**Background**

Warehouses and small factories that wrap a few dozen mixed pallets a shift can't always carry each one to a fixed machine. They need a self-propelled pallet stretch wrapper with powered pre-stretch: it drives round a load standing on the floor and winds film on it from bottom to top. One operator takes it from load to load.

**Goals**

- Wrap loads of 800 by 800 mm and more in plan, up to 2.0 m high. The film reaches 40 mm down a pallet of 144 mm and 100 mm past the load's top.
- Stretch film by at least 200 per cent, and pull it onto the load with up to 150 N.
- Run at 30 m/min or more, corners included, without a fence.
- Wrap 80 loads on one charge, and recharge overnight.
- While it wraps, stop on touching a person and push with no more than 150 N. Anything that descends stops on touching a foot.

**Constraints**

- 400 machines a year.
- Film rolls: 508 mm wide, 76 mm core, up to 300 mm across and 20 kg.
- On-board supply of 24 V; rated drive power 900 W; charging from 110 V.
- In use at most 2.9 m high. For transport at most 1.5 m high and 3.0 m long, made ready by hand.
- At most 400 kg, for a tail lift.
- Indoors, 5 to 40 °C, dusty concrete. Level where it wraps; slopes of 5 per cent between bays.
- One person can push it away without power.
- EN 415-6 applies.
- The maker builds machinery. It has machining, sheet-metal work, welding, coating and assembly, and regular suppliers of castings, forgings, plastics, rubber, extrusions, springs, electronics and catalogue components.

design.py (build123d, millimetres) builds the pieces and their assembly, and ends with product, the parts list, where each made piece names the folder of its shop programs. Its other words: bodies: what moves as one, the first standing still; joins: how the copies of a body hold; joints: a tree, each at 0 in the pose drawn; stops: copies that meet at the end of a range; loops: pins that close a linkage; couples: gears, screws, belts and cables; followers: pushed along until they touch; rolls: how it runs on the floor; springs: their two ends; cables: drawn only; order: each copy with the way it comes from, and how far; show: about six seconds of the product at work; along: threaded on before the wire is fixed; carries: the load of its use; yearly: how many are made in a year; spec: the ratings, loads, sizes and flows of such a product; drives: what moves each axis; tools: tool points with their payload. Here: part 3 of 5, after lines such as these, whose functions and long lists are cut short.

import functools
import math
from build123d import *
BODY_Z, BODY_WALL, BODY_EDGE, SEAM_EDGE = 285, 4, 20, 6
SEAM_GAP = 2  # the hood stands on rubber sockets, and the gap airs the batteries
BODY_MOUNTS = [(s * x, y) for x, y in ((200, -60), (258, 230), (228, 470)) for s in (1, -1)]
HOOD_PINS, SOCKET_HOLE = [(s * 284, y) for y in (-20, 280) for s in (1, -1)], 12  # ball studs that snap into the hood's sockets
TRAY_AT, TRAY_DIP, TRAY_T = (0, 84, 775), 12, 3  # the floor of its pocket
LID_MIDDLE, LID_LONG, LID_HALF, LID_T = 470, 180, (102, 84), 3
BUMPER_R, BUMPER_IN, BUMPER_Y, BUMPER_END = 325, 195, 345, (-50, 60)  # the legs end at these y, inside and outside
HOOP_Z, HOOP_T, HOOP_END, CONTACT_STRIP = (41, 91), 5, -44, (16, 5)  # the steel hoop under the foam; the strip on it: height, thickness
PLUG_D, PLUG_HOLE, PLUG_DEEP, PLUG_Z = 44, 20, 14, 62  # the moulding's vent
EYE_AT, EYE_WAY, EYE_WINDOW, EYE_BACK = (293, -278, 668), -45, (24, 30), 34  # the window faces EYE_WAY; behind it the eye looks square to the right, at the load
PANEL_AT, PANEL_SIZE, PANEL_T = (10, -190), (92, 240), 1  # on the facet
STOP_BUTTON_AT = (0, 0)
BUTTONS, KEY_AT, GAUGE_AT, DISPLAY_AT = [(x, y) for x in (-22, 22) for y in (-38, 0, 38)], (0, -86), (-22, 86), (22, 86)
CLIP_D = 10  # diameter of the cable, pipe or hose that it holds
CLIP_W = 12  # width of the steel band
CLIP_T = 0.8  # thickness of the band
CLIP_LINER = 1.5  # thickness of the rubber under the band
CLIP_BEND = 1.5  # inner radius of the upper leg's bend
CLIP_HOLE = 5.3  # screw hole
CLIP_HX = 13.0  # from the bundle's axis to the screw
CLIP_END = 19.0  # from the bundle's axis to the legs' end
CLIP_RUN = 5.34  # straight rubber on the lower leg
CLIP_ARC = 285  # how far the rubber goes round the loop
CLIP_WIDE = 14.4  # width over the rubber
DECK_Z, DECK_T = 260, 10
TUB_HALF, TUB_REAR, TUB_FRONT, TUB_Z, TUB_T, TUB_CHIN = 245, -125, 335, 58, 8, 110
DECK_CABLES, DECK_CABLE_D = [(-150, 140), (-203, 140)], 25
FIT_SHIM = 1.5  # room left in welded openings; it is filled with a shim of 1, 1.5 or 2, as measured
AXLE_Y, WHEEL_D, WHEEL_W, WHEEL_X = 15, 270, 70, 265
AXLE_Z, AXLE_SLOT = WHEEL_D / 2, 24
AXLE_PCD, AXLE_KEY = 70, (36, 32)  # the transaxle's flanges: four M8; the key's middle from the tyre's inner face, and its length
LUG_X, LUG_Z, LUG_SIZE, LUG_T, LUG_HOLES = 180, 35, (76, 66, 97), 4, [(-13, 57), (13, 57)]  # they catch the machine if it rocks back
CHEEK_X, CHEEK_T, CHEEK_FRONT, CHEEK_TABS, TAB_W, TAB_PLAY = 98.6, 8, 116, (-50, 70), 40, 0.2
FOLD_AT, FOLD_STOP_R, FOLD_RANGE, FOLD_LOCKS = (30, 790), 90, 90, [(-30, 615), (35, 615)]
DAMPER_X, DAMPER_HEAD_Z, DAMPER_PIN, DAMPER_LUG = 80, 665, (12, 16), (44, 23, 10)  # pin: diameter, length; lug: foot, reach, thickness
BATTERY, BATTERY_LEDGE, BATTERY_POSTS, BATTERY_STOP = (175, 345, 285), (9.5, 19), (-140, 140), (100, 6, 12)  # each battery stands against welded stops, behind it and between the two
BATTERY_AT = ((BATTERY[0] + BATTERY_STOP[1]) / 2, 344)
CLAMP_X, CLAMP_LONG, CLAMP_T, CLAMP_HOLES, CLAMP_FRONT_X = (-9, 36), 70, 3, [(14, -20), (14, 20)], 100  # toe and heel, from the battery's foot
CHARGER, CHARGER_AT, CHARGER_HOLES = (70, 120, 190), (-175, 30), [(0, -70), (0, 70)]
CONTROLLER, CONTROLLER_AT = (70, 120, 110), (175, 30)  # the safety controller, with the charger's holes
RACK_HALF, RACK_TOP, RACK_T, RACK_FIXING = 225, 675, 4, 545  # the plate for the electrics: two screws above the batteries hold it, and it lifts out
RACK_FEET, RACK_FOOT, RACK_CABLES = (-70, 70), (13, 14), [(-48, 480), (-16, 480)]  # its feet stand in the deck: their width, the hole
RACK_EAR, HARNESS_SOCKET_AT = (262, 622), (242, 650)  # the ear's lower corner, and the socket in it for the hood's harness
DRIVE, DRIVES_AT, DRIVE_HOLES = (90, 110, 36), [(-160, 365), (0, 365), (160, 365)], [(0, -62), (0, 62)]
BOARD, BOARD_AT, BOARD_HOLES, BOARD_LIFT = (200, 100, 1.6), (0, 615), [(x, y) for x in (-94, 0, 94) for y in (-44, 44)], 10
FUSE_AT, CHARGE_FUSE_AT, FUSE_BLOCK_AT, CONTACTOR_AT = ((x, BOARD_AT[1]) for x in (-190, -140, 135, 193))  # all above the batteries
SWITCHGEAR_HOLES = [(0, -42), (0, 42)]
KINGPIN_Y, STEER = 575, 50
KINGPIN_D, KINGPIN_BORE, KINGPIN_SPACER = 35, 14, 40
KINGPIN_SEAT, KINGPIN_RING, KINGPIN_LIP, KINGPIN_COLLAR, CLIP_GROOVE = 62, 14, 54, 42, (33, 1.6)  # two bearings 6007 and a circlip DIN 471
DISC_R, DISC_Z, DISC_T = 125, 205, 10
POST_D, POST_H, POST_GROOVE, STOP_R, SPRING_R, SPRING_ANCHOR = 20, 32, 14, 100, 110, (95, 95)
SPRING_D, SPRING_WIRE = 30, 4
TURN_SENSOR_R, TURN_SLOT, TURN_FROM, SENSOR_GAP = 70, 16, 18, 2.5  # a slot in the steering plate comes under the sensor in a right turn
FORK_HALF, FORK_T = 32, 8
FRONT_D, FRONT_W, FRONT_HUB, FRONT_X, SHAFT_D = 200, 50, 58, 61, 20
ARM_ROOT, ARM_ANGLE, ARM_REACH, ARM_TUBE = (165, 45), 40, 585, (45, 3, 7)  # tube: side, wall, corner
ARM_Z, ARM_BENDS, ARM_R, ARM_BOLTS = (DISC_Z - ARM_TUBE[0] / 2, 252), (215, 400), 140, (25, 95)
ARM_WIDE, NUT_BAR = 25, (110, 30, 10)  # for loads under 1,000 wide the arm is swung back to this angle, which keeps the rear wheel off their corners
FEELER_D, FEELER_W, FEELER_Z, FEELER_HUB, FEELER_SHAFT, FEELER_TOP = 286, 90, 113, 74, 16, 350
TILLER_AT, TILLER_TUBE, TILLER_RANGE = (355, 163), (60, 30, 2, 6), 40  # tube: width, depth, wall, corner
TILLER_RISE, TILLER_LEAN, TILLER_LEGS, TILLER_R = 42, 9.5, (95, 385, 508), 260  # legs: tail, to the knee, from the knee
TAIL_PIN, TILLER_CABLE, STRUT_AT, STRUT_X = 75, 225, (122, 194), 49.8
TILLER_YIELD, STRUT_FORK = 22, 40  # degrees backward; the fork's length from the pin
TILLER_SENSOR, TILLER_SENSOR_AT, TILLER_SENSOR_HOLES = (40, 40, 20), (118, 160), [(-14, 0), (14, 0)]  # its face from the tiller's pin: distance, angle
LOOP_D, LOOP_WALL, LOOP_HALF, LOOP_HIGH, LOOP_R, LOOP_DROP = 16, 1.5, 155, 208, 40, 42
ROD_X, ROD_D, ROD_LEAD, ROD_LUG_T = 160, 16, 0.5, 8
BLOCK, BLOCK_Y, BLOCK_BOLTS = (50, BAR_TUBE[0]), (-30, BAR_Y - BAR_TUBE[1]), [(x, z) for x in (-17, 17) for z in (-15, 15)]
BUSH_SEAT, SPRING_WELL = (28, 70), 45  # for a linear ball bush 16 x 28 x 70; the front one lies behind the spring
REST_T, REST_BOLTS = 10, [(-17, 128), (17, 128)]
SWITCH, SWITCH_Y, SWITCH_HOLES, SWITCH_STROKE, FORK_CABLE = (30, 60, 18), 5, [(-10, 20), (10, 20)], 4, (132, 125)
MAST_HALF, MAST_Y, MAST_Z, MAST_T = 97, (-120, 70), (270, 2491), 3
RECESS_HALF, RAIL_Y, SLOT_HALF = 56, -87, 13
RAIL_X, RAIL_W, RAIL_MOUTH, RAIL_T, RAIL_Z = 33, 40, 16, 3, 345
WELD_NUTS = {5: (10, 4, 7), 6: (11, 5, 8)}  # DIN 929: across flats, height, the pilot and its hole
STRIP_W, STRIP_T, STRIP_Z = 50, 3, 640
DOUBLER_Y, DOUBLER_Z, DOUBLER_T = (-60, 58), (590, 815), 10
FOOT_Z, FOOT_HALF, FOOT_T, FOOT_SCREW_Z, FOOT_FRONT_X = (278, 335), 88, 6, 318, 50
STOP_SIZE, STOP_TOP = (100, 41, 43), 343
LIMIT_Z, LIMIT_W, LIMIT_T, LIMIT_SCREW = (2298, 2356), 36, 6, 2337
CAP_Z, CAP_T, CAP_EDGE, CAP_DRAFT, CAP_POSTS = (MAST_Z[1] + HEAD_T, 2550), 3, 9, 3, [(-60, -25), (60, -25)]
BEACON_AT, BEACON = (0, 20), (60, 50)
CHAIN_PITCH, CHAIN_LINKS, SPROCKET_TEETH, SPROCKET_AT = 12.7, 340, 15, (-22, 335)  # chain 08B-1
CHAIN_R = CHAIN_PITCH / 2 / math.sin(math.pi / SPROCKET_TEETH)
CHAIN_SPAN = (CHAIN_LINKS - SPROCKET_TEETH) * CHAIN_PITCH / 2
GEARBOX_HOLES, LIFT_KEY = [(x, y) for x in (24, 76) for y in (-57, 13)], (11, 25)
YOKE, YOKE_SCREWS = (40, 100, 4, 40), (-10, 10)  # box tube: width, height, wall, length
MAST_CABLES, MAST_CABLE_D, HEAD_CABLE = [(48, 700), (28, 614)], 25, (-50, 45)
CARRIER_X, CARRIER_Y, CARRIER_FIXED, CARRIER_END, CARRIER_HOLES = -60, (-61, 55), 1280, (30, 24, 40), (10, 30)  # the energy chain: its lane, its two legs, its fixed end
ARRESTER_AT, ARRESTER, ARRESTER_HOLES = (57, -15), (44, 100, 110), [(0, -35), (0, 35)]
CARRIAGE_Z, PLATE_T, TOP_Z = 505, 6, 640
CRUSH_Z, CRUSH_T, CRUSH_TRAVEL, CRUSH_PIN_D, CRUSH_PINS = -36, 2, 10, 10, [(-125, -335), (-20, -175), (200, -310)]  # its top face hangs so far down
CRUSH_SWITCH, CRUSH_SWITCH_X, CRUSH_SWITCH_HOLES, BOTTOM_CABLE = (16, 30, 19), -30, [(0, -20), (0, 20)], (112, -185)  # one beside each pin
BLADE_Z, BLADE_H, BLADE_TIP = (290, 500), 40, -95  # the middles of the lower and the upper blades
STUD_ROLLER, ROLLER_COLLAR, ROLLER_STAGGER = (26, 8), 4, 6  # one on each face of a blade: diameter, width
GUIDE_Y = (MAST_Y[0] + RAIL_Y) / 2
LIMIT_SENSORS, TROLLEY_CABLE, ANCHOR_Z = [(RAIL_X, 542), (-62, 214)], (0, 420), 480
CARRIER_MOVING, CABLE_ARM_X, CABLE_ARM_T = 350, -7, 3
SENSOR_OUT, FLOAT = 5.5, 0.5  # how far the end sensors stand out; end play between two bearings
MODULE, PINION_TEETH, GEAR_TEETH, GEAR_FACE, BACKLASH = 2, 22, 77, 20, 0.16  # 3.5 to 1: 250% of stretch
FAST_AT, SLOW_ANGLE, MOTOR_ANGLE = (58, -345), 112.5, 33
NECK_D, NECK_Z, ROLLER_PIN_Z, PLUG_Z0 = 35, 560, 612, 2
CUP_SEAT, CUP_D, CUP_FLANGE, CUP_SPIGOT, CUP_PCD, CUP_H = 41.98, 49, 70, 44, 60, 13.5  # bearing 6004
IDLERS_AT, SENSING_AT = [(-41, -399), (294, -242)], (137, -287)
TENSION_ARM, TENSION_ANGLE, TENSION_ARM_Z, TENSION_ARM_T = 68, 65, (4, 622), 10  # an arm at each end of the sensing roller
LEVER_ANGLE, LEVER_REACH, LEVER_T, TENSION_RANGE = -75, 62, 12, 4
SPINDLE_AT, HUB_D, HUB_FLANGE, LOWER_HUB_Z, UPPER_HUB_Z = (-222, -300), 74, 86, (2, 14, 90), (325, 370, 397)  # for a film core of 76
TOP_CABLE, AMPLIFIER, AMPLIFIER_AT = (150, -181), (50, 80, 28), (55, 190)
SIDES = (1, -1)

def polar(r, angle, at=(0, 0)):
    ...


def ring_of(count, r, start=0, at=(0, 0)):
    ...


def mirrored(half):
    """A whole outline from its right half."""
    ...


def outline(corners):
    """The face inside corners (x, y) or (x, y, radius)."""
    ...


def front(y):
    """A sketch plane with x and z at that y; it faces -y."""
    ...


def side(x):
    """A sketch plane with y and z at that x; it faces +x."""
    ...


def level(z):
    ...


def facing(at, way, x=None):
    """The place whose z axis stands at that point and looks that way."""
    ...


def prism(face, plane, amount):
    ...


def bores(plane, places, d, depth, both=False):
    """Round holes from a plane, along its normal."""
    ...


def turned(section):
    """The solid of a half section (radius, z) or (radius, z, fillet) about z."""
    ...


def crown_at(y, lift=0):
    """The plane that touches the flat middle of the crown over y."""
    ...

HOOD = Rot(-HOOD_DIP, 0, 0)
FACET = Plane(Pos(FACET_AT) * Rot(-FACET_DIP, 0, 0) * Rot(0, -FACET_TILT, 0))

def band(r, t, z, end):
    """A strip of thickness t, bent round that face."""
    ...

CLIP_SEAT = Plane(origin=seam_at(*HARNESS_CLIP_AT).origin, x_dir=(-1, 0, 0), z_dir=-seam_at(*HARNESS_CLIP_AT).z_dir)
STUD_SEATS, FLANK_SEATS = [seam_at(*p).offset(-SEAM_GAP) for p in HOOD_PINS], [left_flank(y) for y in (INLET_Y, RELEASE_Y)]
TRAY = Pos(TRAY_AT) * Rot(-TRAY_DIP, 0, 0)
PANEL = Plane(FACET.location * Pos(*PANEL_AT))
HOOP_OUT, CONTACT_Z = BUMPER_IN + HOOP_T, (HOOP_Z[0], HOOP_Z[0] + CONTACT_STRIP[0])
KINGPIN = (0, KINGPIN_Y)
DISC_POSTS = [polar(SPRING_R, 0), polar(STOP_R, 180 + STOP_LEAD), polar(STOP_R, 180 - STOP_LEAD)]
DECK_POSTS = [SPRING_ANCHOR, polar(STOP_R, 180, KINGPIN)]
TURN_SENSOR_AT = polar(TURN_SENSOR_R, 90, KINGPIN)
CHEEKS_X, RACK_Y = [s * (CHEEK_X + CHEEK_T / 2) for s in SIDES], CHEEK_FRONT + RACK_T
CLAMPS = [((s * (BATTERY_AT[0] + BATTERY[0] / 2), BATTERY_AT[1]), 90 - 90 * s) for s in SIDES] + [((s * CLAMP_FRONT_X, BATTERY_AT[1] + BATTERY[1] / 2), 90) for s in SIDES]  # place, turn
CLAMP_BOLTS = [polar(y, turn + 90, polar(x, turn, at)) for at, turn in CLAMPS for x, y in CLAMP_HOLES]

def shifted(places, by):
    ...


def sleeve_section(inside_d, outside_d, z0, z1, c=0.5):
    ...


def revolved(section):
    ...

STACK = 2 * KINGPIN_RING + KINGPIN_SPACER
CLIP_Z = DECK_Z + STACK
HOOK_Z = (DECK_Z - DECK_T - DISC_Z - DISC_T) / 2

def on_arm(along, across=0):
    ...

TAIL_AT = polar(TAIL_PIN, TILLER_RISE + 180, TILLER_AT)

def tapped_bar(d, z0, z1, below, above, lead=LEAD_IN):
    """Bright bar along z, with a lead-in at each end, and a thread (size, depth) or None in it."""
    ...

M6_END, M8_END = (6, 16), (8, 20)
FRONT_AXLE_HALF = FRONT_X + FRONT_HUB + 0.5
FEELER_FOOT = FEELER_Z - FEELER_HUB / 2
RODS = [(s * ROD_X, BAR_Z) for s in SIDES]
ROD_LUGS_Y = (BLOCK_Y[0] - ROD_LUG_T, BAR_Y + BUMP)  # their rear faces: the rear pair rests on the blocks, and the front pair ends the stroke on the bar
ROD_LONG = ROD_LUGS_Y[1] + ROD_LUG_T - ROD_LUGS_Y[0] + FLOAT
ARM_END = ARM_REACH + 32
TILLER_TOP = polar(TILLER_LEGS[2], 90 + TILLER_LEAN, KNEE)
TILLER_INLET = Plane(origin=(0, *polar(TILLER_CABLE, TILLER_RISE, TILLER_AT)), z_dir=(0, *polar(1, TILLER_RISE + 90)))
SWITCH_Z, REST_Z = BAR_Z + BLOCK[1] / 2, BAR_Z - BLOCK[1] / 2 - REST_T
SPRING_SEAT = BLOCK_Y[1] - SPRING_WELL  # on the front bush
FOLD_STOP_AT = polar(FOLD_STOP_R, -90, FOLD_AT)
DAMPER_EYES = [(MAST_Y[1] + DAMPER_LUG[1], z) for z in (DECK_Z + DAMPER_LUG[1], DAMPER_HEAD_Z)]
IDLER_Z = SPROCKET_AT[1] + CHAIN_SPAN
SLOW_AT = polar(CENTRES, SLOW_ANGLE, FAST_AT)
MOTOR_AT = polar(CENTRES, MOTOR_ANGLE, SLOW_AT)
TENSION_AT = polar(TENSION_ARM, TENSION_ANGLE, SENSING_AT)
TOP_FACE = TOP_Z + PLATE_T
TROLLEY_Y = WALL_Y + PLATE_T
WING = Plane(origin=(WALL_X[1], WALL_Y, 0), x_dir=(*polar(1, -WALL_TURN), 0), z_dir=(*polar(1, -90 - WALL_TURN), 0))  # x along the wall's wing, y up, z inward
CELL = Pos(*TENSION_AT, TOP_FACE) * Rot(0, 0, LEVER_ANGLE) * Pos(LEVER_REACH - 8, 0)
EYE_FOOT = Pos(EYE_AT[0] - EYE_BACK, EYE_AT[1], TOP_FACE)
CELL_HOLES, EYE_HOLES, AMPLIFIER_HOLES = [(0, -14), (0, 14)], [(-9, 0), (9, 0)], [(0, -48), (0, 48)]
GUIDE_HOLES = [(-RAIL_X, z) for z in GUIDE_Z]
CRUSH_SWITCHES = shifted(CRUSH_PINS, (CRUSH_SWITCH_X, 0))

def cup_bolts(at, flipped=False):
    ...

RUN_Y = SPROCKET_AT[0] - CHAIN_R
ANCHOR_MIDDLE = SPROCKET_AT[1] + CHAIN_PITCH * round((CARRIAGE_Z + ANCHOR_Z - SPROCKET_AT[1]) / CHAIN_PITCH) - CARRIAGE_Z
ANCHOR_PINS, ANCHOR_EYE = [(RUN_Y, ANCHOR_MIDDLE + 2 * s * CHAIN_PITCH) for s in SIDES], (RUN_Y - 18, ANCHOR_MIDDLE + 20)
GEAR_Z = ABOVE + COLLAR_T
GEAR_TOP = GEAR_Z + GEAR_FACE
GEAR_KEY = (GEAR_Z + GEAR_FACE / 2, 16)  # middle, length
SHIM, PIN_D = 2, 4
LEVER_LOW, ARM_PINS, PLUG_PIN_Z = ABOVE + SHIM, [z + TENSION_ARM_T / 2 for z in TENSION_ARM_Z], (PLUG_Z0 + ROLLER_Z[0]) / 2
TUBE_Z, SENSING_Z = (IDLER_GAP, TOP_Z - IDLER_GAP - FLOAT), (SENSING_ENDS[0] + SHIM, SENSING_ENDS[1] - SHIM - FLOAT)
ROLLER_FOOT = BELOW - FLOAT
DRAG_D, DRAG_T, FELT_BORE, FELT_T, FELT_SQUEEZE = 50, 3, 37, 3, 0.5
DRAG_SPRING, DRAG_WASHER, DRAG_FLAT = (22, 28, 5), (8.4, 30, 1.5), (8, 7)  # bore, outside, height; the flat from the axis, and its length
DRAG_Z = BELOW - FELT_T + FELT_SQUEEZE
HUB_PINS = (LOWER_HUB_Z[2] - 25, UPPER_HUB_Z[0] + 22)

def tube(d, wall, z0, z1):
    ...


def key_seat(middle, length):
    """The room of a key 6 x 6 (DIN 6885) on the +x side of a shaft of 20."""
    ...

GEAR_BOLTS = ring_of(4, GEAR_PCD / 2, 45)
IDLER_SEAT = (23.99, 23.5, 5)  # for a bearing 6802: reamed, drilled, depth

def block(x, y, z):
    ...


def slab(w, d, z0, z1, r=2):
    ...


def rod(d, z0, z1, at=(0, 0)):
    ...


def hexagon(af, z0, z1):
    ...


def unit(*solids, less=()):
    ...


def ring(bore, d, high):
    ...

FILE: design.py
HEADS = {"ISO4762": {3: (5.5, 3, 2.5), 4: (7, 4, 3), 5: (8.5, 5, 4), 6: (10, 6, 5), 8: (13, 8, 6), 10: (16, 10, 8)}, "ISO7380": {4: (7.6, 2.2, 2.5), 5: (9.5, 2.75, 3), 6: (10.5, 3.3, 4), 8: (14, 4.4, 5)},
         "ISO4017": {6: (10, 4, 0), 8: (13, 5.3, 0), 10: (16, 6.4, 0)}}  # across, high, socket
NUTS = {"ISO4032 M6": (10, 5.2, 5.2), "ISO7040 M5": (8, 4.7, 6.2), "ISO7040 M6": (10, 5.2, 7), "ISO7040 M8": (13, 6.8, 9.2), "ISO7040 M10": (16, 8.4, 11.4), "ISO4035 M12x1": (18, 6, 6), "ISO4035 M24x1.5": (36, 12, 12)}
WASHERS = {"ISO7089 M8": (8.4, 16, 1.6), "ISO7089 M10": (10.5, 20, 2), "ISO7089 M12": (13, 24, 2.5)}


@functools.cache
def make_fastener(standard):
    kind, size = standard.split()
    d, length = (float(v) for v in f"{size.lstrip('M')}x0".split("x")[:2])
    if standard in WASHERS:
        return ring(*WASHERS[standard])
    if standard in NUTS:
        af, high, top = NUTS[standard]
        return unit(hexagon(af, 0, high), rod(0.9 * af, 0, top), less=[rod(d, 0, top)])
    shank = turned([(0, -length), (d / 2 - 0.6, -length), (d / 2, 0.6 - length), (d / 2, 0), (0, 0)])
    if kind == "ISO4026":
        return unit(shank, less=[hexagon(d / 2, -0.39 * length, 0)])
    across, high, socket = HEADS[kind][d]
    if kind == "ISO4017":
        return unit(shank, hexagon(across, 0, high))
    crown = [(across / 2, high, 0.1 * d)] if kind == "ISO4762" else [(across / 2, 0.3 * high), (0.36 * across, high, 0.6 * high)]
    return unit(shank, turned([(0, 0), (across / 2, 0), *crown, (0, high)]), less=[hexagon(socket, 0.45 * high, high)])


SHOULDERS = {8: (6, 11, 13, 5.5), 10: (8, 13, 16, 7), 12: (10, 16, 18, 8)}  # ISO 7379: thread, its length, the head and its height


@functools.cache
def make_shoulder_screw(d, length):
    m, deep, head, high = SHOULDERS[d]
    return unit(rod(m, -deep, 0), rod(d, 0, length), rod(head, length, length + high), less=[hexagon(d / 2, length + 0.4 * high, length + high)])


BEARINGS = {6004: (20, 42, 12), 6007: (KINGPIN_D, KINGPIN_SEAT, KINGPIN_RING), 6802: (15, 24, 5)}


def make_bearing_ring(number, outer):
    bore, d, wide = BEARINGS[number]
    between = bore + 0.32 * (d - bore)
    return ring(between + 0.5, d, wide) if outer else ring(bore, between, wide)


def make_circlip():  # DIN 471, 35 x 1.5
    return unit(rod(39.2, 0, 1.5, (0, 0.8)), block((-7.5, 7.5), (-20.8, -14), (0, 1.5)), less=[rod(CLIP_GROOVE[0], 0, 1.5), block((-2.5, 2.5), (-22, 0), (0, 1.5)), *bores(Plane.XY, [(-5, -18.5), (5, -18.5)], 2.5, 1.5)])


@functools.cache
def make_flange_bolt():  # DIN 6921, M10 x 25
    return unit(turned([(0, -25), (4, -25), (5, -23.5), (5, 0), (11.15, 0), (11.15, 1.5), (7.5, 3.1), (0, 3.1)]), hexagon(15, 0, 9.2))

def make_weld_nut(d):
    af, high, pilot = WELD_NUTS[d]
    return unit(hexagon(af, 0, high), rod(pilot, -0.7, 0), less=[rod(d, -0.7, high)])


def make_ball_bush():
    return revolved(sleeve_section(ROD_D + 0.04, BUSH_SEAT[0], 0, BUSH_SEAT[1], 0.4))


def make_key(length):
    return unit(key_seat(0, length))


def make_spring_pin(length):
    return unit(rod(PIN_D, -length / 2, length / 2), less=[rod(PIN_D - 1.6, -length, length), block((-0.25, 0.25), (-PIN_D, 0), (-length, length))])


def make_standoff(d, high):
    return unit(hexagon(1.6 * d + 0.7 * (d < 4), 0, high), rod(d, -6, 0), less=[rod(d, high - 2.6 * d, high)])


def make_grommet(hole, t):
    return revolved([(hole / 2 - 2.5, -t - 2), (hole / 2 + 1.5, -t - 2, 1), (hole / 2 + 1.5, -t), (hole / 2, -t), (hole / 2, 0), (hole / 2 + 3, 0), (hole / 2 + 3, 2, 1), (hole / 2 - 2.5, 2)])


def keyed_shaft(z0, z1, key, collar=None, tapped=True):
    return unit(tapped_bar(SHAFT_D, z0, z1, None, M8_END if tapped else None), *[rod(27, *collar)] if collar else [], less=[key_seat(*key)])


AXLE_HALF, HUB_END = TUB_HALF - TUB_T - FIT_SHIM, WHEEL_X + WHEEL_W - 5
AXLE_MOTOR_Y, AXLE_TOP = 110, 62
TREAD, TREAD_COUNT = (4, 5, 28), 36  # depth, width and length of a groove


def make_transaxle():
    along = lambda d, x0, x1, y=0: bores(side(x0), [(y, 0)], d, x1 - x0)[0]
    case = prism(outline([(-75, -80, 68), (AXLE_MOTOR_Y + 55, -52, 50), (AXLE_MOTOR_Y + 55, 52, 50), (-75, 80, 68)]), side(-45), 90)
    return unit(along(56, -AXLE_HALF, AXLE_HALF), *[along(90, s * AXLE_HALF, s * (AXLE_HALF - 14)) for s in SIDES], case, along(96, -185, -45, AXLE_MOTOR_Y), along(84, -222, -185, AXLE_MOTOR_Y),
                block((-180, -140), (AXLE_MOTOR_Y - 20, AXLE_MOTOR_Y + 20), (40, AXLE_TOP)), block((-212, -194), (AXLE_MOTOR_Y + 5, AXLE_MOTOR_Y + 25), (30, AXLE_TOP)),  # the motor's terminals; the brake's, and its release
                less=[*[along(SHAFT_D + 0.1, s * AXLE_HALF, s * 150) for s in SIDES], *[b for s in SIDES for b in bores(side(s * AXLE_HALF), ring_of(4, AXLE_PCD / 2, 45), 8, -s * 14)]])


def make_transaxle_shaft():
    return keyed_shaft(150.2, HUB_END - 1, (WHEEL_X + AXLE_KEY[0], AXLE_KEY[1]), (WHEEL_X - 12, WHEEL_X))


def make_drive_tyre():
    out, (deep, wide, long) = WHEEL_X + WHEEL_W, TREAD
    tyre = turned([(42.5, WHEEL_X + 3), (108, WHEEL_X + 3), (114, WHEEL_X), (WHEEL_D / 2, WHEEL_X, 7), (WHEEL_D / 2, out, 7), (114, out), (108, out - 3), (42.5, out - 3),
                   (42.5, out - 25), (50, out - 25), (50, WHEEL_X + 25), (42.5, WHEEL_X + 25)])
    grooves = [Rot(0, 0, (k + turn) * 360 / TREAD_COUNT) * block((WHEEL_D / 2 - deep, WHEEL_D), (-wide / 2, wide / 2), (z, z + long)) for k in range(TREAD_COUNT) for turn, z in ((0.25, WHEEL_X), (0.75, out - long))]
    return unit(tyre, less=[grooves])


def make_drive_hub():
    return unit(rod(85, WHEEL_X, HUB_END), rod(100, WHEEL_X + 25, WHEEL_X + WHEEL_W - 25), less=[rod(SHAFT_D, WHEEL_X, HUB_END), block((0, 12.8), (-3, 3), (WHEEL_X, HUB_END)), *bores(level(HUB_END), ring_of(4, 30, 45), 9, -12)])


def make_front_tyre():
    low = (FRONT_HUB - FRONT_W) / 2
    return revolved([(79, low), (FRONT_D / 2, low, 9), (FRONT_D / 2, low + FRONT_W, 9), (79, low + FRONT_W)])


def make_front_hub():
    half = [(SHAFT_D / 2 + 0.05, 0), (21.5, 0), (21.5, 26.5), (74, 26.5), (74, 5), (79, 5)]
    return revolved([*half, *[(r, FRONT_HUB - z) for r, z in half[::-1]]])


def make_feeler_tyre():
    r, w = FEELER_D / 2, FEELER_W / 2
    half = [(78, -33), (88, -w + 3, 14), (112, -w, 60), (r - 2, -w + 5, 17), (r, -6)]
    lining = [(78, -27), (92, -w + 9, 10), (r - 8, -w + 9, 14)]
    both = lambda points: [*points, *[(p[0], -p[1], *p[2:]) for p in points[::-1]]]
    return unit(turned([*both(half), *both(lining)[::-1]]), less=[Pos(0, 0, z - 1.5) * ring(FEELER_D - 8, FEELER_D + 2, 3) for z in (-24, -8, 8, 24)])


def make_feeler_rim():
    half = [(FEELER_SHAFT / 2 + 0.05, -FEELER_HUB / 2), (19, -FEELER_HUB / 2), (19, -8), (30, -2), (58, -2), (66, -12), (68, -22), (75, -24), (76, -38), (82, -41), (83, -39.5), (78, -35), (78, -20), (70, -18)]
    return unit(turned([*half, *[(r, -z) for r, z in half[::-1]]]), *[Pos(*p) * hexagon(13, -7, 7) for p in ring_of(4, 45, 45)], rod(8, 0, 30, (56, 0)))


def make_shaft_collar():
    return unit(rod(28, 0, 12), less=[rod(FEELER_SHAFT, 0, 12), *bores(side(0), [(0, 6)], 6, 15)])


def make_knob():
    return revolved([(0, -16), (4, -16), (4, 0), (12, 0), (13, 12, 20), (19, 46, 6), (14, 53, 5), (0, 53)])


def tube_plug(w, h, wall, r, head, edge=3):
    cap = slab(w, h, 0, head, r)
    return [slab(w - 2 * wall + 0.04, h - 2 * wall + 0.04, -16, 0, r - wall), cap.fillet(edge, cap.edges().group_by(Axis.Z)[-1])]


def make_arm_plug():
    return unit(*tube_plug(ARM_TUBE[0], *ARM_TUBE, 10, 6.5), less=[slab(33, 33, -16, 0)])


def make_tiller_switch():
    return unit(*tube_plug(*TILLER_TUBE, 9), *[rod(14, 8, 13, (x, 0)) for x in (-13, 13)])


def make_vent_plug():
    r = PLUG_HOLE / 2
    return revolved([(0, 2 - PLUG_DEEP), (r - 1, 2 - PLUG_DEEP), (r + 0.3, 4 - PLUG_DEEP), (r, 5 - PLUG_DEEP), (r, 0), (PLUG_D / 2, 0), (PLUG_D / 2, 1.5, 1), (0, 2)])


def make_contact_strip():
    return unit(band(HOOP_OUT, CONTACT_STRIP[1], CONTACT_Z, HOOP_END))


PLUNGER_D = 8


def make_bumper_switch():  # it lies on its guide block, with its plunger toward -y
    w, long, high = SWITCH
    return unit(slab(w, long, 0, high), less=[*bores(Plane.XY, SWITCH_HOLES, 4.3, high), *bores(front(-long / 2), [(0, high / 2)], PLUNGER_D + 0.2, -22)])


def make_switch_plunger():  # the rear lug holds it in; it comes out and opens the contact as soon as the bumper moves
    return unit(*bores(front(BLOCK_Y[0] - SWITCH_Y), [(0, SWITCH[2] / 2)], PLUNGER_D, -24))


def make_crush_switch():
    return unit(eared(CRUSH_SWITCH, CRUSH_SWITCH_HOLES, 4.5), less=[rod(PLUNGER_D + 0.2, 2, CRUSH_SWITCH[2])])


def make_crush_plunger():
    return unit(rod(PLUNGER_D, CRUSH_TRAVEL + 3, -CRUSH_Z - PLATE_T))


STRUT_LONG = math.dist(STRUT_AT, TAIL_AT)


def strut_half(eye, end, d):
    way = math.copysign(1, end - eye)
    return [rod(18, -5, 5, (eye, 0)), *bores(side(eye), [(0, 0)], 10, way * 24), *bores(side(eye + way * 22), [(0, 0)], d, end - eye - way * 22)]


def make_gas_spring_tube():
    return unit(*strut_half(0, 130, 18), less=[rod(10.1, -6, 6), *bores(side(130), [(0, 0)], 8.2, -102)])


def make_gas_spring_rod():  # fully out when the tiller stands upright
    fork = Pos(STRUT_LONG + STRUT_FORK / 2 - 5, 0) * slab(STRUT_FORK + 10, 20, -5, 5, 4)
    return unit(fork, *strut_half(STRUT_LONG, 70, 8)[1:], less=[Pos(STRUT_LONG + STRUT_FORK - 5, 0) * slab(2 * STRUT_FORK, 10.2, -6, 6, 5.1)])


DAMPER_LONG = math.dist(*DAMPER_EYES)


def damper_half(eye, end):
    return [rod(24, -7, 7, (eye, 0)), *bores(side(eye), [(0, 0)], 12, end - eye)]


def make_damper_tube():
    return unit(*damper_half(0, 32), *bores(side(30), [(0, 0)], 28, 270), less=[rod(DAMPER_PIN[0] + 0.1, -8, 8), *bores(side(300), [(0, 0)], 12.2, -240)])


def make_damper_rod():
    return unit(*damper_half(DAMPER_LONG, DAMPER_LONG - 260), less=[rod(DAMPER_PIN[0] + 0.1, -8, 8, (DAMPER_LONG, 0))])


def make_tiller_sensor():  # its face looks toward +y
    w, long, high = TILLER_SENSOR
    return unit(slab(w, long, 0, high, 3), less=[*bores(Plane.XY, TILLER_SENSOR_HOLES, 4.3, high), *bores(front(long / 2), [(0, high / 2)], 12, 0.3)])


SENSOR_LONG, TURN_SENSOR_LONG = 36, 60


def make_proximity_switch(long):  # its face on z = 0
    return unit(rod(12, 0, long), rod(9, long, long + 6))


def make_battery():
    (w, d, h), (ledge, foot) = BATTERY, BATTERY_LEDGE
    return unit(slab(w, d, 0, foot, 6), slab(w - 2 * ledge, d - 2 * ledge, foot, h - 40, 6), slab(w, d, h - 40, h - 20, 6), *[rod(18, h - 20, h, (0, y)) for y in BATTERY_POSTS], *[Pos(0, y) * slab(110, 22, h - 20, h - 15) for y in (-90, 90)])  # posts; carrying handles, folded down


def eared(size, ears, hole):
    """A box on a plate 2 thick with two fixing holes."""
    (w, d, h), reach = size, [max(abs(c) for c in axis) for axis in zip(*ears)]
    return unit(slab(w, d, 0, h, 3), slab(max(w, 2 * reach[0] + 16), max(d, 2 * reach[1] + 16), 0, 2, 3), less=bores(Plane.XY, ears, hole, 2))


def make_charger():
    return unit(eared(CHARGER, CHARGER_HOLES, 6.6), less=[block((CHARGER[0] / 2 - 6, CHARGER[0]), (y - 3, y + 3), (12, CHARGER[2])) for y in range(-48, 49, 12)])  # cooling ribs


def make_safety_controller():
    return eared(CONTROLLER, CHARGER_HOLES, 6.6)


HARNESS_PLUG_LONG = 48


def make_harness_socket():
    return unit(rod(28, 0, 3), rod(20, 3, 13), rod(22, -20, 0))


def make_harness_plug():
    return revolved([(10, 3), (13, 3), (13, 20), (11, 20), (11, HARNESS_PLUG_LONG - 8), (8, HARNESS_PLUG_LONG), (0, HARNESS_PLUG_LONG), (0, 13), (10, 13)])


def make_clip_band():
    r, b = CLIP_D / 2 + CLIP_LINER + CLIP_T / 2, CLIP_BEND + CLIP_T / 2  # to the middle of the band: the loop, the upper leg's bend
    zl, zu = r + CLIP_T / 2, 1.5 * CLIP_T + 0.2
    fall = math.asin((zl - zu - b) / (r + b))
    xb = (r + b) * math.cos(fall)
    deg = math.degrees(fall)
    with BuildPart() as band:
        with BuildLine(Plane.XZ) as path:
            Line((CLIP_END, CLIP_T / 2), (0, CLIP_T / 2))
            CenterArc((0, zl), r, -90, -270 - deg)
            CenterArc((xb, zu + b), b, 180 - deg, 90 + deg)
            Line((xb, zu), (CLIP_END, zu))
        with BuildSketch(Plane(origin=(CLIP_END, 0, CLIP_T / 2), x_dir=(0, 1, 0), z_dir=(-1, 0, 0))):
            Rectangle(CLIP_W, CLIP_T)
        sweep(path=path.line)
        with Locations((CLIP_HX, 0)):
            Cylinder(CLIP_HOLE / 2, 10, mode=Mode.SUBTRACT)
        fillet(band.edges().filter_by(Axis.Z).group_by(Axis.X)[-1], 0.4 * CLIP_W)  # the legs' rounded ends
    return band.part


def make_clip_liner():
    r = CLIP_D / 2 + CLIP_LINER  # the band's inside
    zl = r + CLIP_T
    with BuildPart() as liner:
        with BuildSketch(Plane.YZ) as channel:  # a channel that grips the band's edges
            with Locations((0, (CLIP_T + CLIP_LINER - 0.8) / 2)):
                Rectangle(CLIP_WIDE, CLIP_T + CLIP_LINER + 0.8)
            with Locations((0, CLIP_T / 2)):
                Rectangle(CLIP_W + 0.1, CLIP_T + 0.1, mode=Mode.SUBTRACT)
            with Locations((0, -0.5)):
                Rectangle(CLIP_W - 4, 1.2, mode=Mode.SUBTRACT)
        extrude(amount=CLIP_RUN)
        revolve(channel.sketch, axis=Axis((0, 0, zl), (0, 1, 0)), revolution_arc=CLIP_ARC)
        split(bisect_by=Plane.XY)  # the screw presses the lips flat on the face below
    return liner.part


def make_motor_drive():
    return eared(DRIVE, DRIVE_HOLES, 4.5)


def make_contactor():
    return unit(eared((56, 64, 40), SWITCHGEAR_HOLES, 4.5), *[rod(8, 40, 48, (x, 0)) for x in (-15, 15)])


def make_fuse_holder(wide):
    return eared((wide, 66, 30), SWITCHGEAR_HOLES, 4.5)


def make_amplifier():
    return eared(AMPLIFIER, AMPLIFIER_HOLES, 4.5)


def make_stop_button():
    return unit(rod(29.5, 0, 11), rod(22, -40, 0), less=[rod(20.2, 0, 11)])


def make_stop_button_head():
    return revolved([(0, 5), (10, 5), (10, 20), (20, 22), (20, 35, 5), (0, 39)])


def make_push_button():
    return unit(rod(18, 0, 2), rod(12, 2, 3), rod(16, -26, 0))


def make_key_switch():
    return unit(rod(30, 0, 6), rod(22, -40, 0), block((-1, 1), (-9, 9), (6, 24)))


def make_charge_gauge():
    return unit(rod(30, 0, 4), rod(22, -40, 0), less=[block((-10, 10), (-3, 3), (3.5, 4))])


def make_display():
    return unit(slab(40, 30, 0, 6), rod(22, -40, 0), less=[slab(32, 18, 5.5, 6, 1)])


def make_mains_inlet():
    return unit(rod(34, 0, 4), rod(30, 4, 14), rod(22, -40, 0), block((-6, 6), (12, 20), (2, 12)))  # with its cap shut


def make_brake_release():
    return unit(rod(28, 0, 3), rod(22, -40, 0), less=[rod(10.2, -30, 3)])


def make_release_knob():  # a ratchet holds it out until the button in its middle is pressed
    return unit(rod(10, -29, 14), turned([(0, 14), (12, 14), (16, 20, 3), (14, 26, 3), (0, 26)]), rod(10, 26, 29))


BEACON_STEM = 15


def make_beacon():
    d, high = BEACON
    return revolved([(0, -BEACON_STEM), (11, -BEACON_STEM), (11, 0), (d / 2, 0), (d / 2, 10), (d / 2 - 3, 10), (d / 2 - 5, high, 14), (0, high)])


def make_ball_stud():
    neck = SEAM_GAP + BODY_WALL + 2
    return unit(rod(5, -12, 0), rod(SOCKET_HOLE - 5, 0, neck + 1), Pos(0, 0, neck + 2.9) * Solid.make_sphere(4.5), less=[hexagon(3, neck + 4, neck + 8)])


def make_hood_socket():
    r, bore, lip = SOCKET_HOLE / 2, (SOCKET_HOLE - 5) / 2, -BODY_WALL - 0.4
    return revolved([(bore, -BODY_WALL - 2), (r - 0.3, -BODY_WALL - 2), (r + 0.6, lip), (r, lip), (r, 0), (r + 3, 0), (r + 3, SEAM_GAP, 1), (bore, SEAM_GAP)])


def make_panel_nut(d):
    return unit(hexagon(d + 4, 0, 4), less=[rod(d, 0, 4)])


LIFT_MOTOR_AT, LIFT_MOTOR_TOP, GEARBOX_X = (52, 18), 585, 14


def make_lift_gearmotor():
    floor = FOOT_Z[0] + FOOT_T
    return unit(prism(outline([(-72, floor, 2), (50, floor, 2), (50, 400, 4), (-14, 400, 10), (-72, 380, 30)]), side(GEARBOX_X), 76), rod(76, 400, LIFT_MOTOR_TOP - 45, LIFT_MOTOR_AT), rod(60, 400, LIFT_MOTOR_TOP, LIFT_MOTOR_AT),
                less=[*bores(level(floor), GEARBOX_HOLES, 6, 14), *bores(side(GEARBOX_X), [SPROCKET_AT], SHAFT_D + 0.1, 60)])


def make_lift_shaft():
    return keyed_shaft(-GEARBOX_X - 59.8, 26, LIFT_KEY, tapped=False)


def sprocket_teeth():
    """The toothed disc of a sprocket 08B-1, with a gap on +x."""
    seat, edges = 4.3, []
    for k in range(SPROCKET_TEETH):
        at = 360 * k / SPROCKET_TEETH
        centre, tips = polar(CHAIN_R, at), [polar(33, at + s * 10.6) for s in (-1, 1)]
        ends = [polar(seat, at + 180 - s * 67, centre) for s in (-1, 1)]
        edges += [Edge.make_line(tips[0], ends[0]), Edge.make_three_point_arc(ends[0], polar(seat, at + 180, centre), ends[1]), Edge.make_line(ends[1], tips[1]), Edge.make_line(tips[1], polar(33, at + 360 / SPROCKET_TEETH - 10.6))]
    return prism(Face(Wire(edges)), level(-3.6), 7.2)


def make_lift_sprocket():
    return unit(sprocket_teeth(), rod(45, 0, 24.4), less=[rod(SHAFT_D, -4, 25), block((0, 12.8), (-3, 3), (-4, 25)), *bores(side(0), [(0, 14)], 6, 23)])


def make_idler_sprocket():
    return unit(sprocket_teeth(), rod(40, -6, 6), less=[rod(20.4, -6, 6)])


def make_idler_sprocket_bearing():
    half = YOKE[0] / 2 - YOKE[2]
    return unit(rod(20, -half, half), *[rod(24, z, z + 2) for z in (-8.2, 6.2)], less=[rod(10.1, -half, half)])


def make_chain():
    y, z = SPROCKET_AT
    step, run, rollers = 360 / SPROCKET_TEETH, CHAIN_SPAN / CHAIN_PITCH, []
    for k in range(CHAIN_LINKS):
        s = k % (CHAIN_LINKS // 2)
        at = (-CHAIN_R, s * CHAIN_PITCH - CHAIN_SPAN / 2) if s <= run else polar(CHAIN_R, 180 - (s - run) * step, (0, CHAIN_SPAN / 2))
        rollers.append(tuple(m + c * (1 if k == s else -1) for m, c in zip((y, z + CHAIN_SPAN / 2), at)))
    with BuildPart() as chain:
        with BuildSketch(side(3.9), side(-7.2)):
            with Locations((y, z + CHAIN_SPAN / 2)):
                SlotCenterToCenter(CHAIN_SPAN, 2 * CHAIN_R + 11.8, rotation=90)
                SlotCenterToCenter(CHAIN_SPAN, 2 * CHAIN_R - 11.8, rotation=90, mode=Mode.SUBTRACT)
        extrude(amount=3.3)
        pins = shifted(ANCHOR_PINS, (0, CARRIAGE_Z))
        add(bores(side(0), [p for p in rollers if math.dist(p, (RUN_Y, CARRIAGE_Z + ANCHOR_MIDDLE)) > 2.5 * CHAIN_PITCH], 8.5, 3.9, both=True) + bores(side(0), pins, 4.45, 3.9, both=True))
    return chain.part


def make_slot_nut():
    return unit(block((-16.5, 16.5), (-10, 10), (0, 6)), less=[rod(6, 0, 6)])


def make_fall_arrester():  # it hangs under its z = 0
    w, long, high = ARRESTER
    case = prism(outline(mirrored([(long / 2, -high, 30), (long / 2, 0, 3)])), side(-w / 2), w)
    return unit(case, less=bores(Plane.XY, ARRESTER_HOLES, 6, -14))


def make_carrier_end():
    w, deep, high = CARRIER_END
    return unit(slab(w, deep, 0, high), less=[slab(w - 8, deep - 10, 0, high, 1), *bores(front(deep / 2), [(0, z) for z in CARRIER_HOLES], 4, deep / 2)])


def make_roller_stud():
    top = ROLLER_COLLAR + STUD_ROLLER[1]
    return unit(rod(6, -PLATE_T, 0), rod(11, 0, ROLLER_COLLAR - 0.2), rod(10, 0, top), less=[hexagon(4, top - 4, top)])


def make_track_roller():
    return revolved(sleeve_section(10.1, STUD_ROLLER[0], ROLLER_COLLAR, ROLLER_COLLAR + STUD_ROLLER[1]))


FILM_MOTOR_LONG = 250


def make_film_gearmotor():
    return unit(rod(76, -FILM_MOTOR_LONG + 20, 0), rod(62, -FILM_MOTOR_LONG, 0), rod(CUP_SPIGOT, 0, 4), less=[rod(SHAFT_D + 0.1, -40, 4), *bores(Plane.XY, cup_bolts((0, 0)), 6, -14)])


def make_film_motor_shaft():
    return keyed_shaft(TOP_Z - 39.8, GEAR_TOP - 0.5, GEAR_KEY, (TOP_FACE, GEAR_Z))


def make_load_cell():  # a fork round the lever's tip
    gap = LEVER_REACH * math.tan(math.radians(TENSION_RANGE))
    return unit(block((-8, 8), (-19, 19), (0, LEVER_LOW + LEVER_T - TOP_FACE)), less=[block((-9, 9), (-6 - gap, 6), (CUP_H, 40)), *bores(Plane.XY, CELL_HOLES, 4, 10)])


def make_photo_eye():
    high = EYE_AT[2] - TOP_FACE
    return unit(slab(30, 24, 0, high + 18), *bores(side(14), [(0, high - 7), (0, high + 7)], 11, 2.5), less=bores(Plane.XY, EYE_HOLES, 4, 10))


SPRING_ENDS = [(*SPRING_ANCHOR, DISC_Z + DISC_T + HOOK_Z), (*polar(SPRING_R, -STEER, KINGPIN), DISC_Z + DISC_T + HOOK_Z)]
SPRING_LONG = math.dist(*SPRING_ENDS) - POST_D


def make_steering_spring():
    return tube(SPRING_D, SPRING_WIRE, 0, SPRING_LONG)


# ---------------------------------------------------------------- where every copy stands
UP, DOWN, AHEAD, BACK, RIGHT = (0, 0, 1), (0, 0, -1), (0, 1, 0), (0, -1, 0), (1, 0, 0)
HERE, OVER = Location(), Rot(180, 0, 0)
STEERING, CARRIAGE = Pos(*KINGPIN) * Rot(0, 0, -STEER), Pos(0, 0, CARRIAGE_Z)
FORK_OUT = FORK_HALF + FORK_T


def on_top(z, places, frame=HERE):
    return [frame * Pos(x, y, z) for x, y in places]


def beneath(z, places, frame=HERE):
    return [frame * Pos(x, y, z) * OVER for x, y in places]


def on_face(y, places, way, frame=HERE):
    return [frame * facing((x, y, z), way, (-way[1], 0, 0)) for x, z in places]


def on_sides(x, places, frame=HERE, sides=SIDES, out=1):
    return [frame * facing((s * x, y, z), (s * out, 0, 0), UP) for s in sides for y, z in places]


def raised(places, z, turn=HERE):
    return [p * Pos(0, 0, z) * turn for p in places]


def mesh(angle):
    """The turn of a pinion that stands at that angle from the stretch gear."""
    return Rot(0, 0, angle + 180 - (0.5 - angle * GEAR_TEETH / 360) * 360 / PINION_TEETH)


AXLES = on_sides(0, [(AXLE_Y, AXLE_Z)])
FRONT_AXLES = on_sides(0, [(0, FRONT_D / 2)], STEERING)
ARM = STEERING * Pos(*ARM_ROOT) * Rot(0, 0, ARM_ANGLE)
FEELER = ARM * Pos(ARM_REACH, 0)
BOSS_Z = ARM_Z[1] + ARM_TUBE[0] / 2
GRIP = STEERING * Pos(0, *TILLER_TOP) * Rot(TILLER_LEAN, 0, 0)
STRUT = STEERING * facing((STRUT_X, *STRUT_AT), RIGHT, (0, *(b - a for a, b in zip(STRUT_AT, TAIL_AT))))
DAMPERS, DAMPER_LUG_X = [facing((s * DAMPER_X, *DAMPER_EYES[0]), RIGHT, UP) for s in SIDES], DAMPER_X - DAMPER_PIN[1] / 2
SHELF_SEAT = STEERING * Pos(0, *polar(*TILLER_SENSOR_AT, TILLER_AT)) * Rot(TILLER_SENSOR_AT[1] - 180, 0, 0) * Pos(0, -TILLER_SENSOR[1] / 2, -TILLER_SENSOR[2] / 2)
HARNESS_SEAT, CLIP = on_face(RACK_Y, [HARNESS_SOCKET_AT], AHEAD)[0], CLIP_SEAT.location
SWITCHES = on_top(SWITCH_Z, [(x, SWITCH_Y) for x, _ in RODS], STEERING)
LIFT_SHAFT, TOP_SHAFT = facing((0, *SPROCKET_AT), (-1, 0, 0), BACK), facing((0, SPROCKET_AT[0], IDLER_Z), (-1, 0, 0), AHEAD)
ROLLERS = [CARRIAGE * Pos(*FAST_AT) * mesh(SLOW_ANGLE + 180), CARRIAGE * Pos(*SLOW_AT)]
FILM_SHAFT, SPINDLE = CARRIAGE * Pos(*MOTOR_AT) * mesh(MOTOR_ANGLE), CARRIAGE * Pos(*SPINDLE_AT)
GEARED = [*ROLLERS, FILM_SHAFT]
TENSION, LEVER = (CARRIAGE * Pos(*TENSION_AT) * Rot(0, 0, a) for a in (TENSION_ANGLE, LEVER_ANGLE))
IDLERS, SENSING = on_top(0, IDLERS_AT, CARRIAGE), CARRIAGE * Pos(*SENSING_AT)
CUPS = [*on_top(TOP_FACE, [FAST_AT, SLOW_AT, TENSION_AT], CARRIAGE), SPINDLE, *beneath(-PLATE_T, [FAST_AT, SLOW_AT, TENSION_AT, SPINDLE_AT], CARRIAGE)]
IDLER_ENDS = [*raised(IDLERS, TUBE_Z[1]), SENSING * Pos(0, 0, SENSING_Z[1]), *raised(IDLERS, TUBE_Z[0], OVER), SENSING * Pos(0, 0, SENSING_Z[0]) * OVER]
BLADES = [CARRIAGE * Pos(s * RAIL_X, 0, z) for s in SIDES for z in BLADE_Z]
TRACK_ROLLERS = [blade * facing((s * PLATE_T / 2, GUIDE_Y, s * ROLLER_STAGGER), (s, 0, 0), UP) for blade in BLADES for s in SIDES]
GUIDES = on_face(TROLLEY_Y, GUIDE_HOLES, AHEAD, CARRIAGE)
CRUSH_SEATS, CRUSH_FEET = beneath(-PLATE_T, CRUSH_SWITCHES, CARRIAGE), on_top(CRUSH_Z, CRUSH_PINS, CARRIAGE)
ON_WING = CARRIAGE * WING.location
TURN_SENSOR, END_SENSORS = Pos(*TURN_SENSOR_AT, DISC_Z + DISC_T + SENSOR_GAP), on_face(TROLLEY_Y + SENSOR_OUT, LIMIT_SENSORS, BACK, CARRIAGE)
CONTROLS, FLANK, BEACON_SEAT = on_top(PANEL_T, [KEY_AT, GAUGE_AT, DISPLAY_AT], PANEL.location), [seat.location for seat in FLANK_SEATS], Pos(*BEACON_AT, CAP_Z[1])
STOP_BUTTON = FACET.location * Pos(*STOP_BUTTON_AT)
ACROSS = Rot(90, 0, 0)
END_SEATS = [*raised(AXLES, HUB_END), *raised(FRONT_AXLES, FRONT_AXLE_HALF), FEELER * Pos(0, 0, FEELER_FOOT) * OVER, *raised(GEARED, GEAR_TOP), *raised([TENSION], ROLLER_FOOT, OVER),
             *on_face(ROD_LUGS_Y[0], RODS, BACK, STEERING), *on_face(ROD_LUGS_Y[0] + ROD_LONG, RODS, AHEAD, STEERING)]
HOOD_SEATS = [seat.location for seat in STUD_SEATS]
SPOOL = SPINDLE * Rot(0, 0, 90)
DRAG = SPOOL * Pos(0, 0, DRAG_Z) * OVER
TAIL_END = 45  # where the tail pin's shoulder ends
END_WASHER = 4

PLACES = {
    **{name: [HERE] for name in ("Deck", "Rear plate", "Cross wall", "Electrics plate", "Body", "Mast right", "Mast left", "Mast foot", "Mast head", "Rail tie", "Foot bar", "Mast cap", "Lift gearmotor", "Chain", "Hatch", "Partition", "Foot shim")},
    **{name: [STEERING] for name in ("Steering plate", "Kingpin", "Tiller", "Tiller flag", "Bumper", "Bumper bar", "Bumper hoop", "Contact strip")},
    **{name: [CARRIAGE] for name in ("Carriage wall", "Bottom plate", "Top plate", "Junction box", "Junction box lid", "Motor guard", "Trolley plate", "Chain anchor", "Cable arm", "Crush plate", "Carriage cover")},
    **{name: AXLES for name in ("Transaxle shaft", "Drive tyre", "Drive hub")},
    **{name: ROLLERS for name in ("Roller tube", "Roller sleeve", "Roller plug", "Roller cone", "Roller shaft", "Roller stub")},
    **{name: [SPOOL] for name in ("Spindle rod", "Lower hub", "Upper hub")},
    **{name: [Pos(*KINGPIN, DECK_Z + z) for z in (0, STACK - KINGPIN_RING)] for name in ("Kingpin bearing outer", "Kingpin bearing inner")},
    **{name: raised(CUPS, CUP_H - 12) for name in ("Roller bearing outer", "Roller bearing inner")},

    **{name: raised(IDLER_ENDS, -IDLER_SEAT[2]) for name in ("Idler bearing outer", "Idler bearing inner")},
    **{name: raised(FRONT_AXLES, FRONT_X) for name in ("Front tyre", "Front hub")},
    **{name: raised([FEELER], FEELER_Z) for name in ("Feeler tyre", "Feeler rim")},
    **{name: [STRUT] for name in ("Gas spring tube", "Gas spring rod")},
    **{name: DAMPERS for name in ("Damper tube", "Damper rod")},
    **{name: [SHELF_SEAT] for name in ("Sensor shelf", "Tiller sensor")},
    **{name: [HARNESS_SEAT] for name in ("Harness socket", "Harness plug")},
    **{name: FLANK[1:] for name in ("Brake release", "Release knob")},
    **{name: on_top(0, [AMPLIFIER_AT], ON_WING) for name in ("Box hatch", "Amplifier")},
    **{name: SWITCHES for name in ("Bumper switch", "Switch plunger")},
    **{name: CRUSH_SEATS for name in ("Crush switch", "Crush plunger")},
    **{name: TRACK_ROLLERS for name in ("Roller stud", "Track roller")},
    **{name: [STOP_BUTTON] for name in ("Stop button", "Stop button head")},
    **{name: [LIFT_SHAFT] for name in ("Lift shaft", "Lift sprocket")},
    **{name: [TOP_SHAFT] for name in ("Idler sprocket", "Idler sprocket bearing")},
    "Side plate": [Pos(s * (TUB_HALF - TUB_T / 2), 0) for s in SIDES],
    "Cheek": [Pos(x, 0) for x in CHEEKS_X],
    "Post": beneath(DECK_Z - DECK_T, DECK_POSTS) + on_top(DISC_Z + DISC_T, DISC_POSTS, STEERING),
    "Rear lug": [Pos(s * LUG_X, TUB_REAR, LUG_Z) for s in SIDES],
    "Transaxle": [Pos(0, AXLE_Y, AXLE_Z)],
    "Axle shim": raised(AXLES, AXLE_HALF),
    "Wheel key": raised(AXLES, WHEEL_X + AXLE_KEY[0]),
    "End washer": END_SEATS,
    "Kingpin housing": [Pos(*KINGPIN, DECK_Z)],
    "Kingpin spacer": [Pos(*KINGPIN, DECK_Z + KINGPIN_RING)],
    "Kingpin circlip": raised([STEERING], CLIP_Z),
    "Steering spring": [facing(SPRING_ENDS[0], Vector(SPRING_ENDS[1]) - Vector(SPRING_ENDS[0])) * Pos(0, 0, POST_D / 2)],
    "Steering sensor": [TURN_SENSOR],
    "Proximity switch": END_SENSORS,
    "Battery": [Pos(s * BATTERY_AT[0], BATTERY_AT[1], DECK_Z) for s in SIDES],
    "Battery clamp": [Pos(*at, DECK_Z) * Rot(0, 0, turn) for at, turn in CLAMPS],
    "Clamp washer": on_top(DECK_Z + BATTERY_LEDGE[1] + CLAMP_T, CLAMP_BOLTS),
    "Battery stop": [*on_top(DECK_Z, [(s * BATTERY_AT[0], BATTERY_AT[1] - (BATTERY[1] + BATTERY_STOP[1]) / 2) for s in SIDES]), *[Pos(0, BATTERY_AT[1] + s * BATTERY_STOP[0], DECK_Z) * Rot(0, 0, 90) for s in SIDES]],
    "Damper lug": [Pos(s * (DAMPER_LUG_X - DAMPER_LUG[2] / 2), y, z) * Rot(turn, 0, 0) for y, z, turn in ((DAMPER_EYES[0][0], DECK_Z, 0), (MAST_Y[1], DAMPER_HEAD_Z, -90)) for s in SIDES],
    "Damper pin": [p for eye in DAMPER_EYES for p in on_sides(DAMPER_LUG_X, [eye])],
    "Safety controller": on_top(DECK_Z, [CONTROLLER_AT]),
    **{name: [CLIP * Pos(CLIP_HX, 0, 0) * Rot(0, 0, 180)] for name in ("Clip band", "Clip liner")},
    "Charger": on_top(DECK_Z, [CHARGER_AT]),
    "Motor drive": on_face(RACK_Y, DRIVES_AT, AHEAD),
    "Contactor": on_face(RACK_Y, [CONTACTOR_AT], AHEAD),
    "Fuse holder": on_face(RACK_Y, [FUSE_AT], AHEAD),
    "Charge fuse": on_face(RACK_Y, [CHARGE_FUSE_AT], AHEAD),
    "Fuse block": on_face(RACK_Y, [FUSE_BLOCK_AT], AHEAD),
    "Plate grommet": on_face(RACK_Y, RACK_CABLES, AHEAD),
    "Mains inlet": FLANK[:1],
    "Ball stud": HOOD_SEATS,
    "Hood socket": raised(HOOD_SEATS, SEAM_GAP, OVER),
    "Hood": [HOOD],
    "Board standoff": on_face(RACK_Y, shifted(BOARD_HOLES, BOARD_AT), AHEAD),
    "Logic board": on_face(RACK_Y + BOARD_LIFT, [BOARD_AT], AHEAD),
    "Deck grommet": on_top(DECK_Z, DECK_CABLES),
    "Body spacer": on_top(DECK_Z, BODY_MOUNTS),
    "Body washer": on_top(BODY_Z + BODY_WALL, BODY_MOUNTS),
    "Tray": [TRAY],
    "Tray cover": [crown_at(LID_MIDDLE, TRAY_T).location],
    "Fascia": [PANEL.location],
    "Push button": on_top(PANEL_T, BUTTONS, PANEL.location),
    "Button nut": beneath(-BODY_WALL, BUTTONS, PANEL.location),
    "Key switch": CONTROLS[:1],
    "Charge gauge": CONTROLS[1:2],
    "Display": CONTROLS[2:],
    "Switch nut": raised([*raised(CONTROLS, -PANEL_T), STOP_BUTTON, *FLANK], -BODY_WALL, OVER) + raised([BEACON_SEAT], -CAP_T, OVER) + raised([HARNESS_SEAT], -RACK_T, OVER),
    "Fork plate": [STEERING * Pos(s * (FORK_HALF + FORK_T / 2), 0) for s in SIDES],
    "Front axle": FRONT_AXLES[:1],
    "Wheel spacer": raised(FRONT_AXLES, FORK_OUT),
    "Feeler arm": [ARM],
    "Nut bar": raised([ARM], DISC_Z - ARM_TUBE[1] - NUT_BAR[2]),
    "Arm screw": on_top(DISC_Z + DISC_T, [on_arm(s) for s in ARM_BOLTS], STEERING),
    "Arm plug": [ARM * facing((ARM_END, 0, ARM_Z[1]), RIGHT, UP)],
    "Feeler boss": raised([FEELER], BOSS_Z),
    "Feeler shaft": [FEELER],
    "Shaft collar": raised([FEELER], FEELER_FOOT + FEELER_HUB + 0.3),
    "Knob": raised([FEELER], FEELER_TOP),
    "Tiller loop": [GRIP * Pos(0, 0, -LOOP_DROP - LOOP_HIGH / 2) * Rot(0, 0, a) for a in (0, 180)],
    "Tiller bush": on_sides(0, [TILLER_AT], STEERING, [1]),
    "Tiller switch": [GRIP],
    "Tiller grommet": raised([STEERING * TILLER_INLET.location], TILLER_TUBE[1] / 2),
    "Tiller pin": on_sides(FORK_OUT, [TILLER_AT], STEERING, [-1], -1),
    "Tail pin": on_sides(TAIL_END, [TAIL_AT], STEERING, [-1], -1),
    "Strut pin": on_sides(FORK_OUT, [STRUT_AT], STEERING, [1]),
    "Strut spacer": on_sides(FORK_OUT, [STRUT_AT], STEERING, [1]) + on_sides(FORK_OUT + 0.2, [TAIL_AT], STEERING),
    "Guide block": [STEERING * Pos(x, 0, z) for x, z in RODS],
    "Hoop rest": [STEERING * Pos(s * ROD_X, 0, REST_Z + REST_T / 2) * Rot(0, 90 - 90 * s, 0) for s in SIDES],
    "Rod lug": [STEERING * Pos(0, y + ROD_LUG_T / 2) * Rot(0, 0, a) for y in ROD_LUGS_Y for a in (0, 180)],
    "Guide rod": on_face(ROD_LUGS_Y[0], RODS, AHEAD, STEERING),
    "Ball bush": on_face(BLOCK_Y[0], RODS, AHEAD, STEERING) + on_face(SPRING_SEAT, RODS, BACK, STEERING),
    "Bumper spring": on_face(SPRING_SEAT, RODS, AHEAD, STEERING),
    "Vent plug": on_face(BUMPER_Y + BUMPER_R, [(0, PLUG_Z)], AHEAD, STEERING),
    "Doubler": [Pos(s * (MAST_HALF - MAST_T - DOUBLER_T / 2), 0) for s in SIDES],
    "Fold shim": [Pos(s * (MAST_HALF + FIT_SHIM / 2), 0) for s in SIDES],
    "Fold screw": on_sides(MAST_HALF, [FOLD_AT, FOLD_STOP_AT]),
    "Lock screw": on_sides(CHEEK_X + CHEEK_T, FOLD_LOCKS),
    "Rail": [Pos(s * RAIL_X, RAIL_Y) for s in SIDES],
    "Front strip": [Pos(0, MAST_Y[1] + STRIP_T / 2)],
    "Bottom stop": [Pos(0, RAIL_Y, STOP_TOP) * Rot(0, 180, 0)],
    "Limit block": [Pos(RAIL_X, 0)],
    "Slot nut": on_face(MAST_Y[0] + RAIL_T, [(RAIL_X, LIMIT_SCREW)], AHEAD),
    "Idler yoke": [Pos(0, SPROCKET_AT[0], IDLER_Z)],
    "Sprocket key": raised([LIFT_SHAFT], LIFT_KEY[0]),
    "Cap standoff": on_top(CAP_Z[0], CAP_POSTS),
    "Beacon": [BEACON_SEAT],
    "Fall arrester": on_top(MAST_Z[1], [ARRESTER_AT]),
    "Carrier end": [CARRIAGE * Pos(CARRIER_X, CARRIER_Y[0], CARRIER_MOVING) * Rot(0, 0, 180), Pos(CARRIER_X, CARRIER_Y[1], CARRIER_FIXED)],
    "Mast grommet": on_face(MAST_Y[1], MAST_CABLES, AHEAD),
    "Head grommet": on_top(CAP_Z[0], [HEAD_CABLE]),
    "Trolley blade": BLADES,
    "Guide wheel": GUIDES,
    "Guide pin": GUIDES,
    "Bearing cup": CUPS,
    "Pinion": raised([ROLLERS[0], FILM_SHAFT], GEAR_Z),
    **{name: raised(ROLLERS[1:], GEAR_Z) for name in ("Stretch gear", "Gear hub")},
    "Gear washer": on_top(GEAR_TOP, GEAR_BOLTS, ROLLERS[1]),
    "Gear key": raised(GEARED, GEAR_KEY[0]),
    "Short pin": [*raised(ROLLERS, ROLLER_PIN_Z, ACROSS), *[TENSION * Pos(0, 0, z) * ACROSS for z in ARM_PINS], LEVER * Pos(0, 0, LEVER_LOW + LEVER_T / 2) * ACROSS],
    "Long pin": [*raised(ROLLERS, PLUG_PIN_Z, ACROSS), *[SPOOL * Pos(0, 0, z) * ACROSS for z in HUB_PINS]],
    "Film gearmotor": on_top(TOP_Z, [MOTOR_AT], CARRIAGE),
    "Film motor shaft": [FILM_SHAFT],
    "Idler tube": IDLERS,
    "Idler shaft": IDLERS,
    "Idler spacer": IDLER_ENDS[:2] + IDLER_ENDS[3:5],
    "Sensing spacer": IDLER_ENDS[2::3],
    "Sensing tube": [SENSING],
    "Sensing shaft": [SENSING],
    "Tension shaft": [TENSION],
    "Tension arm": [TENSION * Pos(0, 0, z) for z in TENSION_ARM_Z],
    "Tension lever": raised([LEVER], LEVER_LOW),
    "Shim": raised([CUPS[k] for k in (2, 3)], CUP_H),
    "Drag disc": [DRAG],
    "Drag felt": [DRAG * OVER],
    "Drag spring": raised([DRAG], DRAG_T),
    "Drag washer": raised([DRAG], DRAG_T + DRAG_SPRING[2]),
    "Drag screw": raised([DRAG], DRAG_T + DRAG_SPRING[2] + DRAG_WASHER[2]),
    "Load cell": [CARRIAGE * CELL],
    "Photo eye": [CARRIAGE * EYE_FOOT],
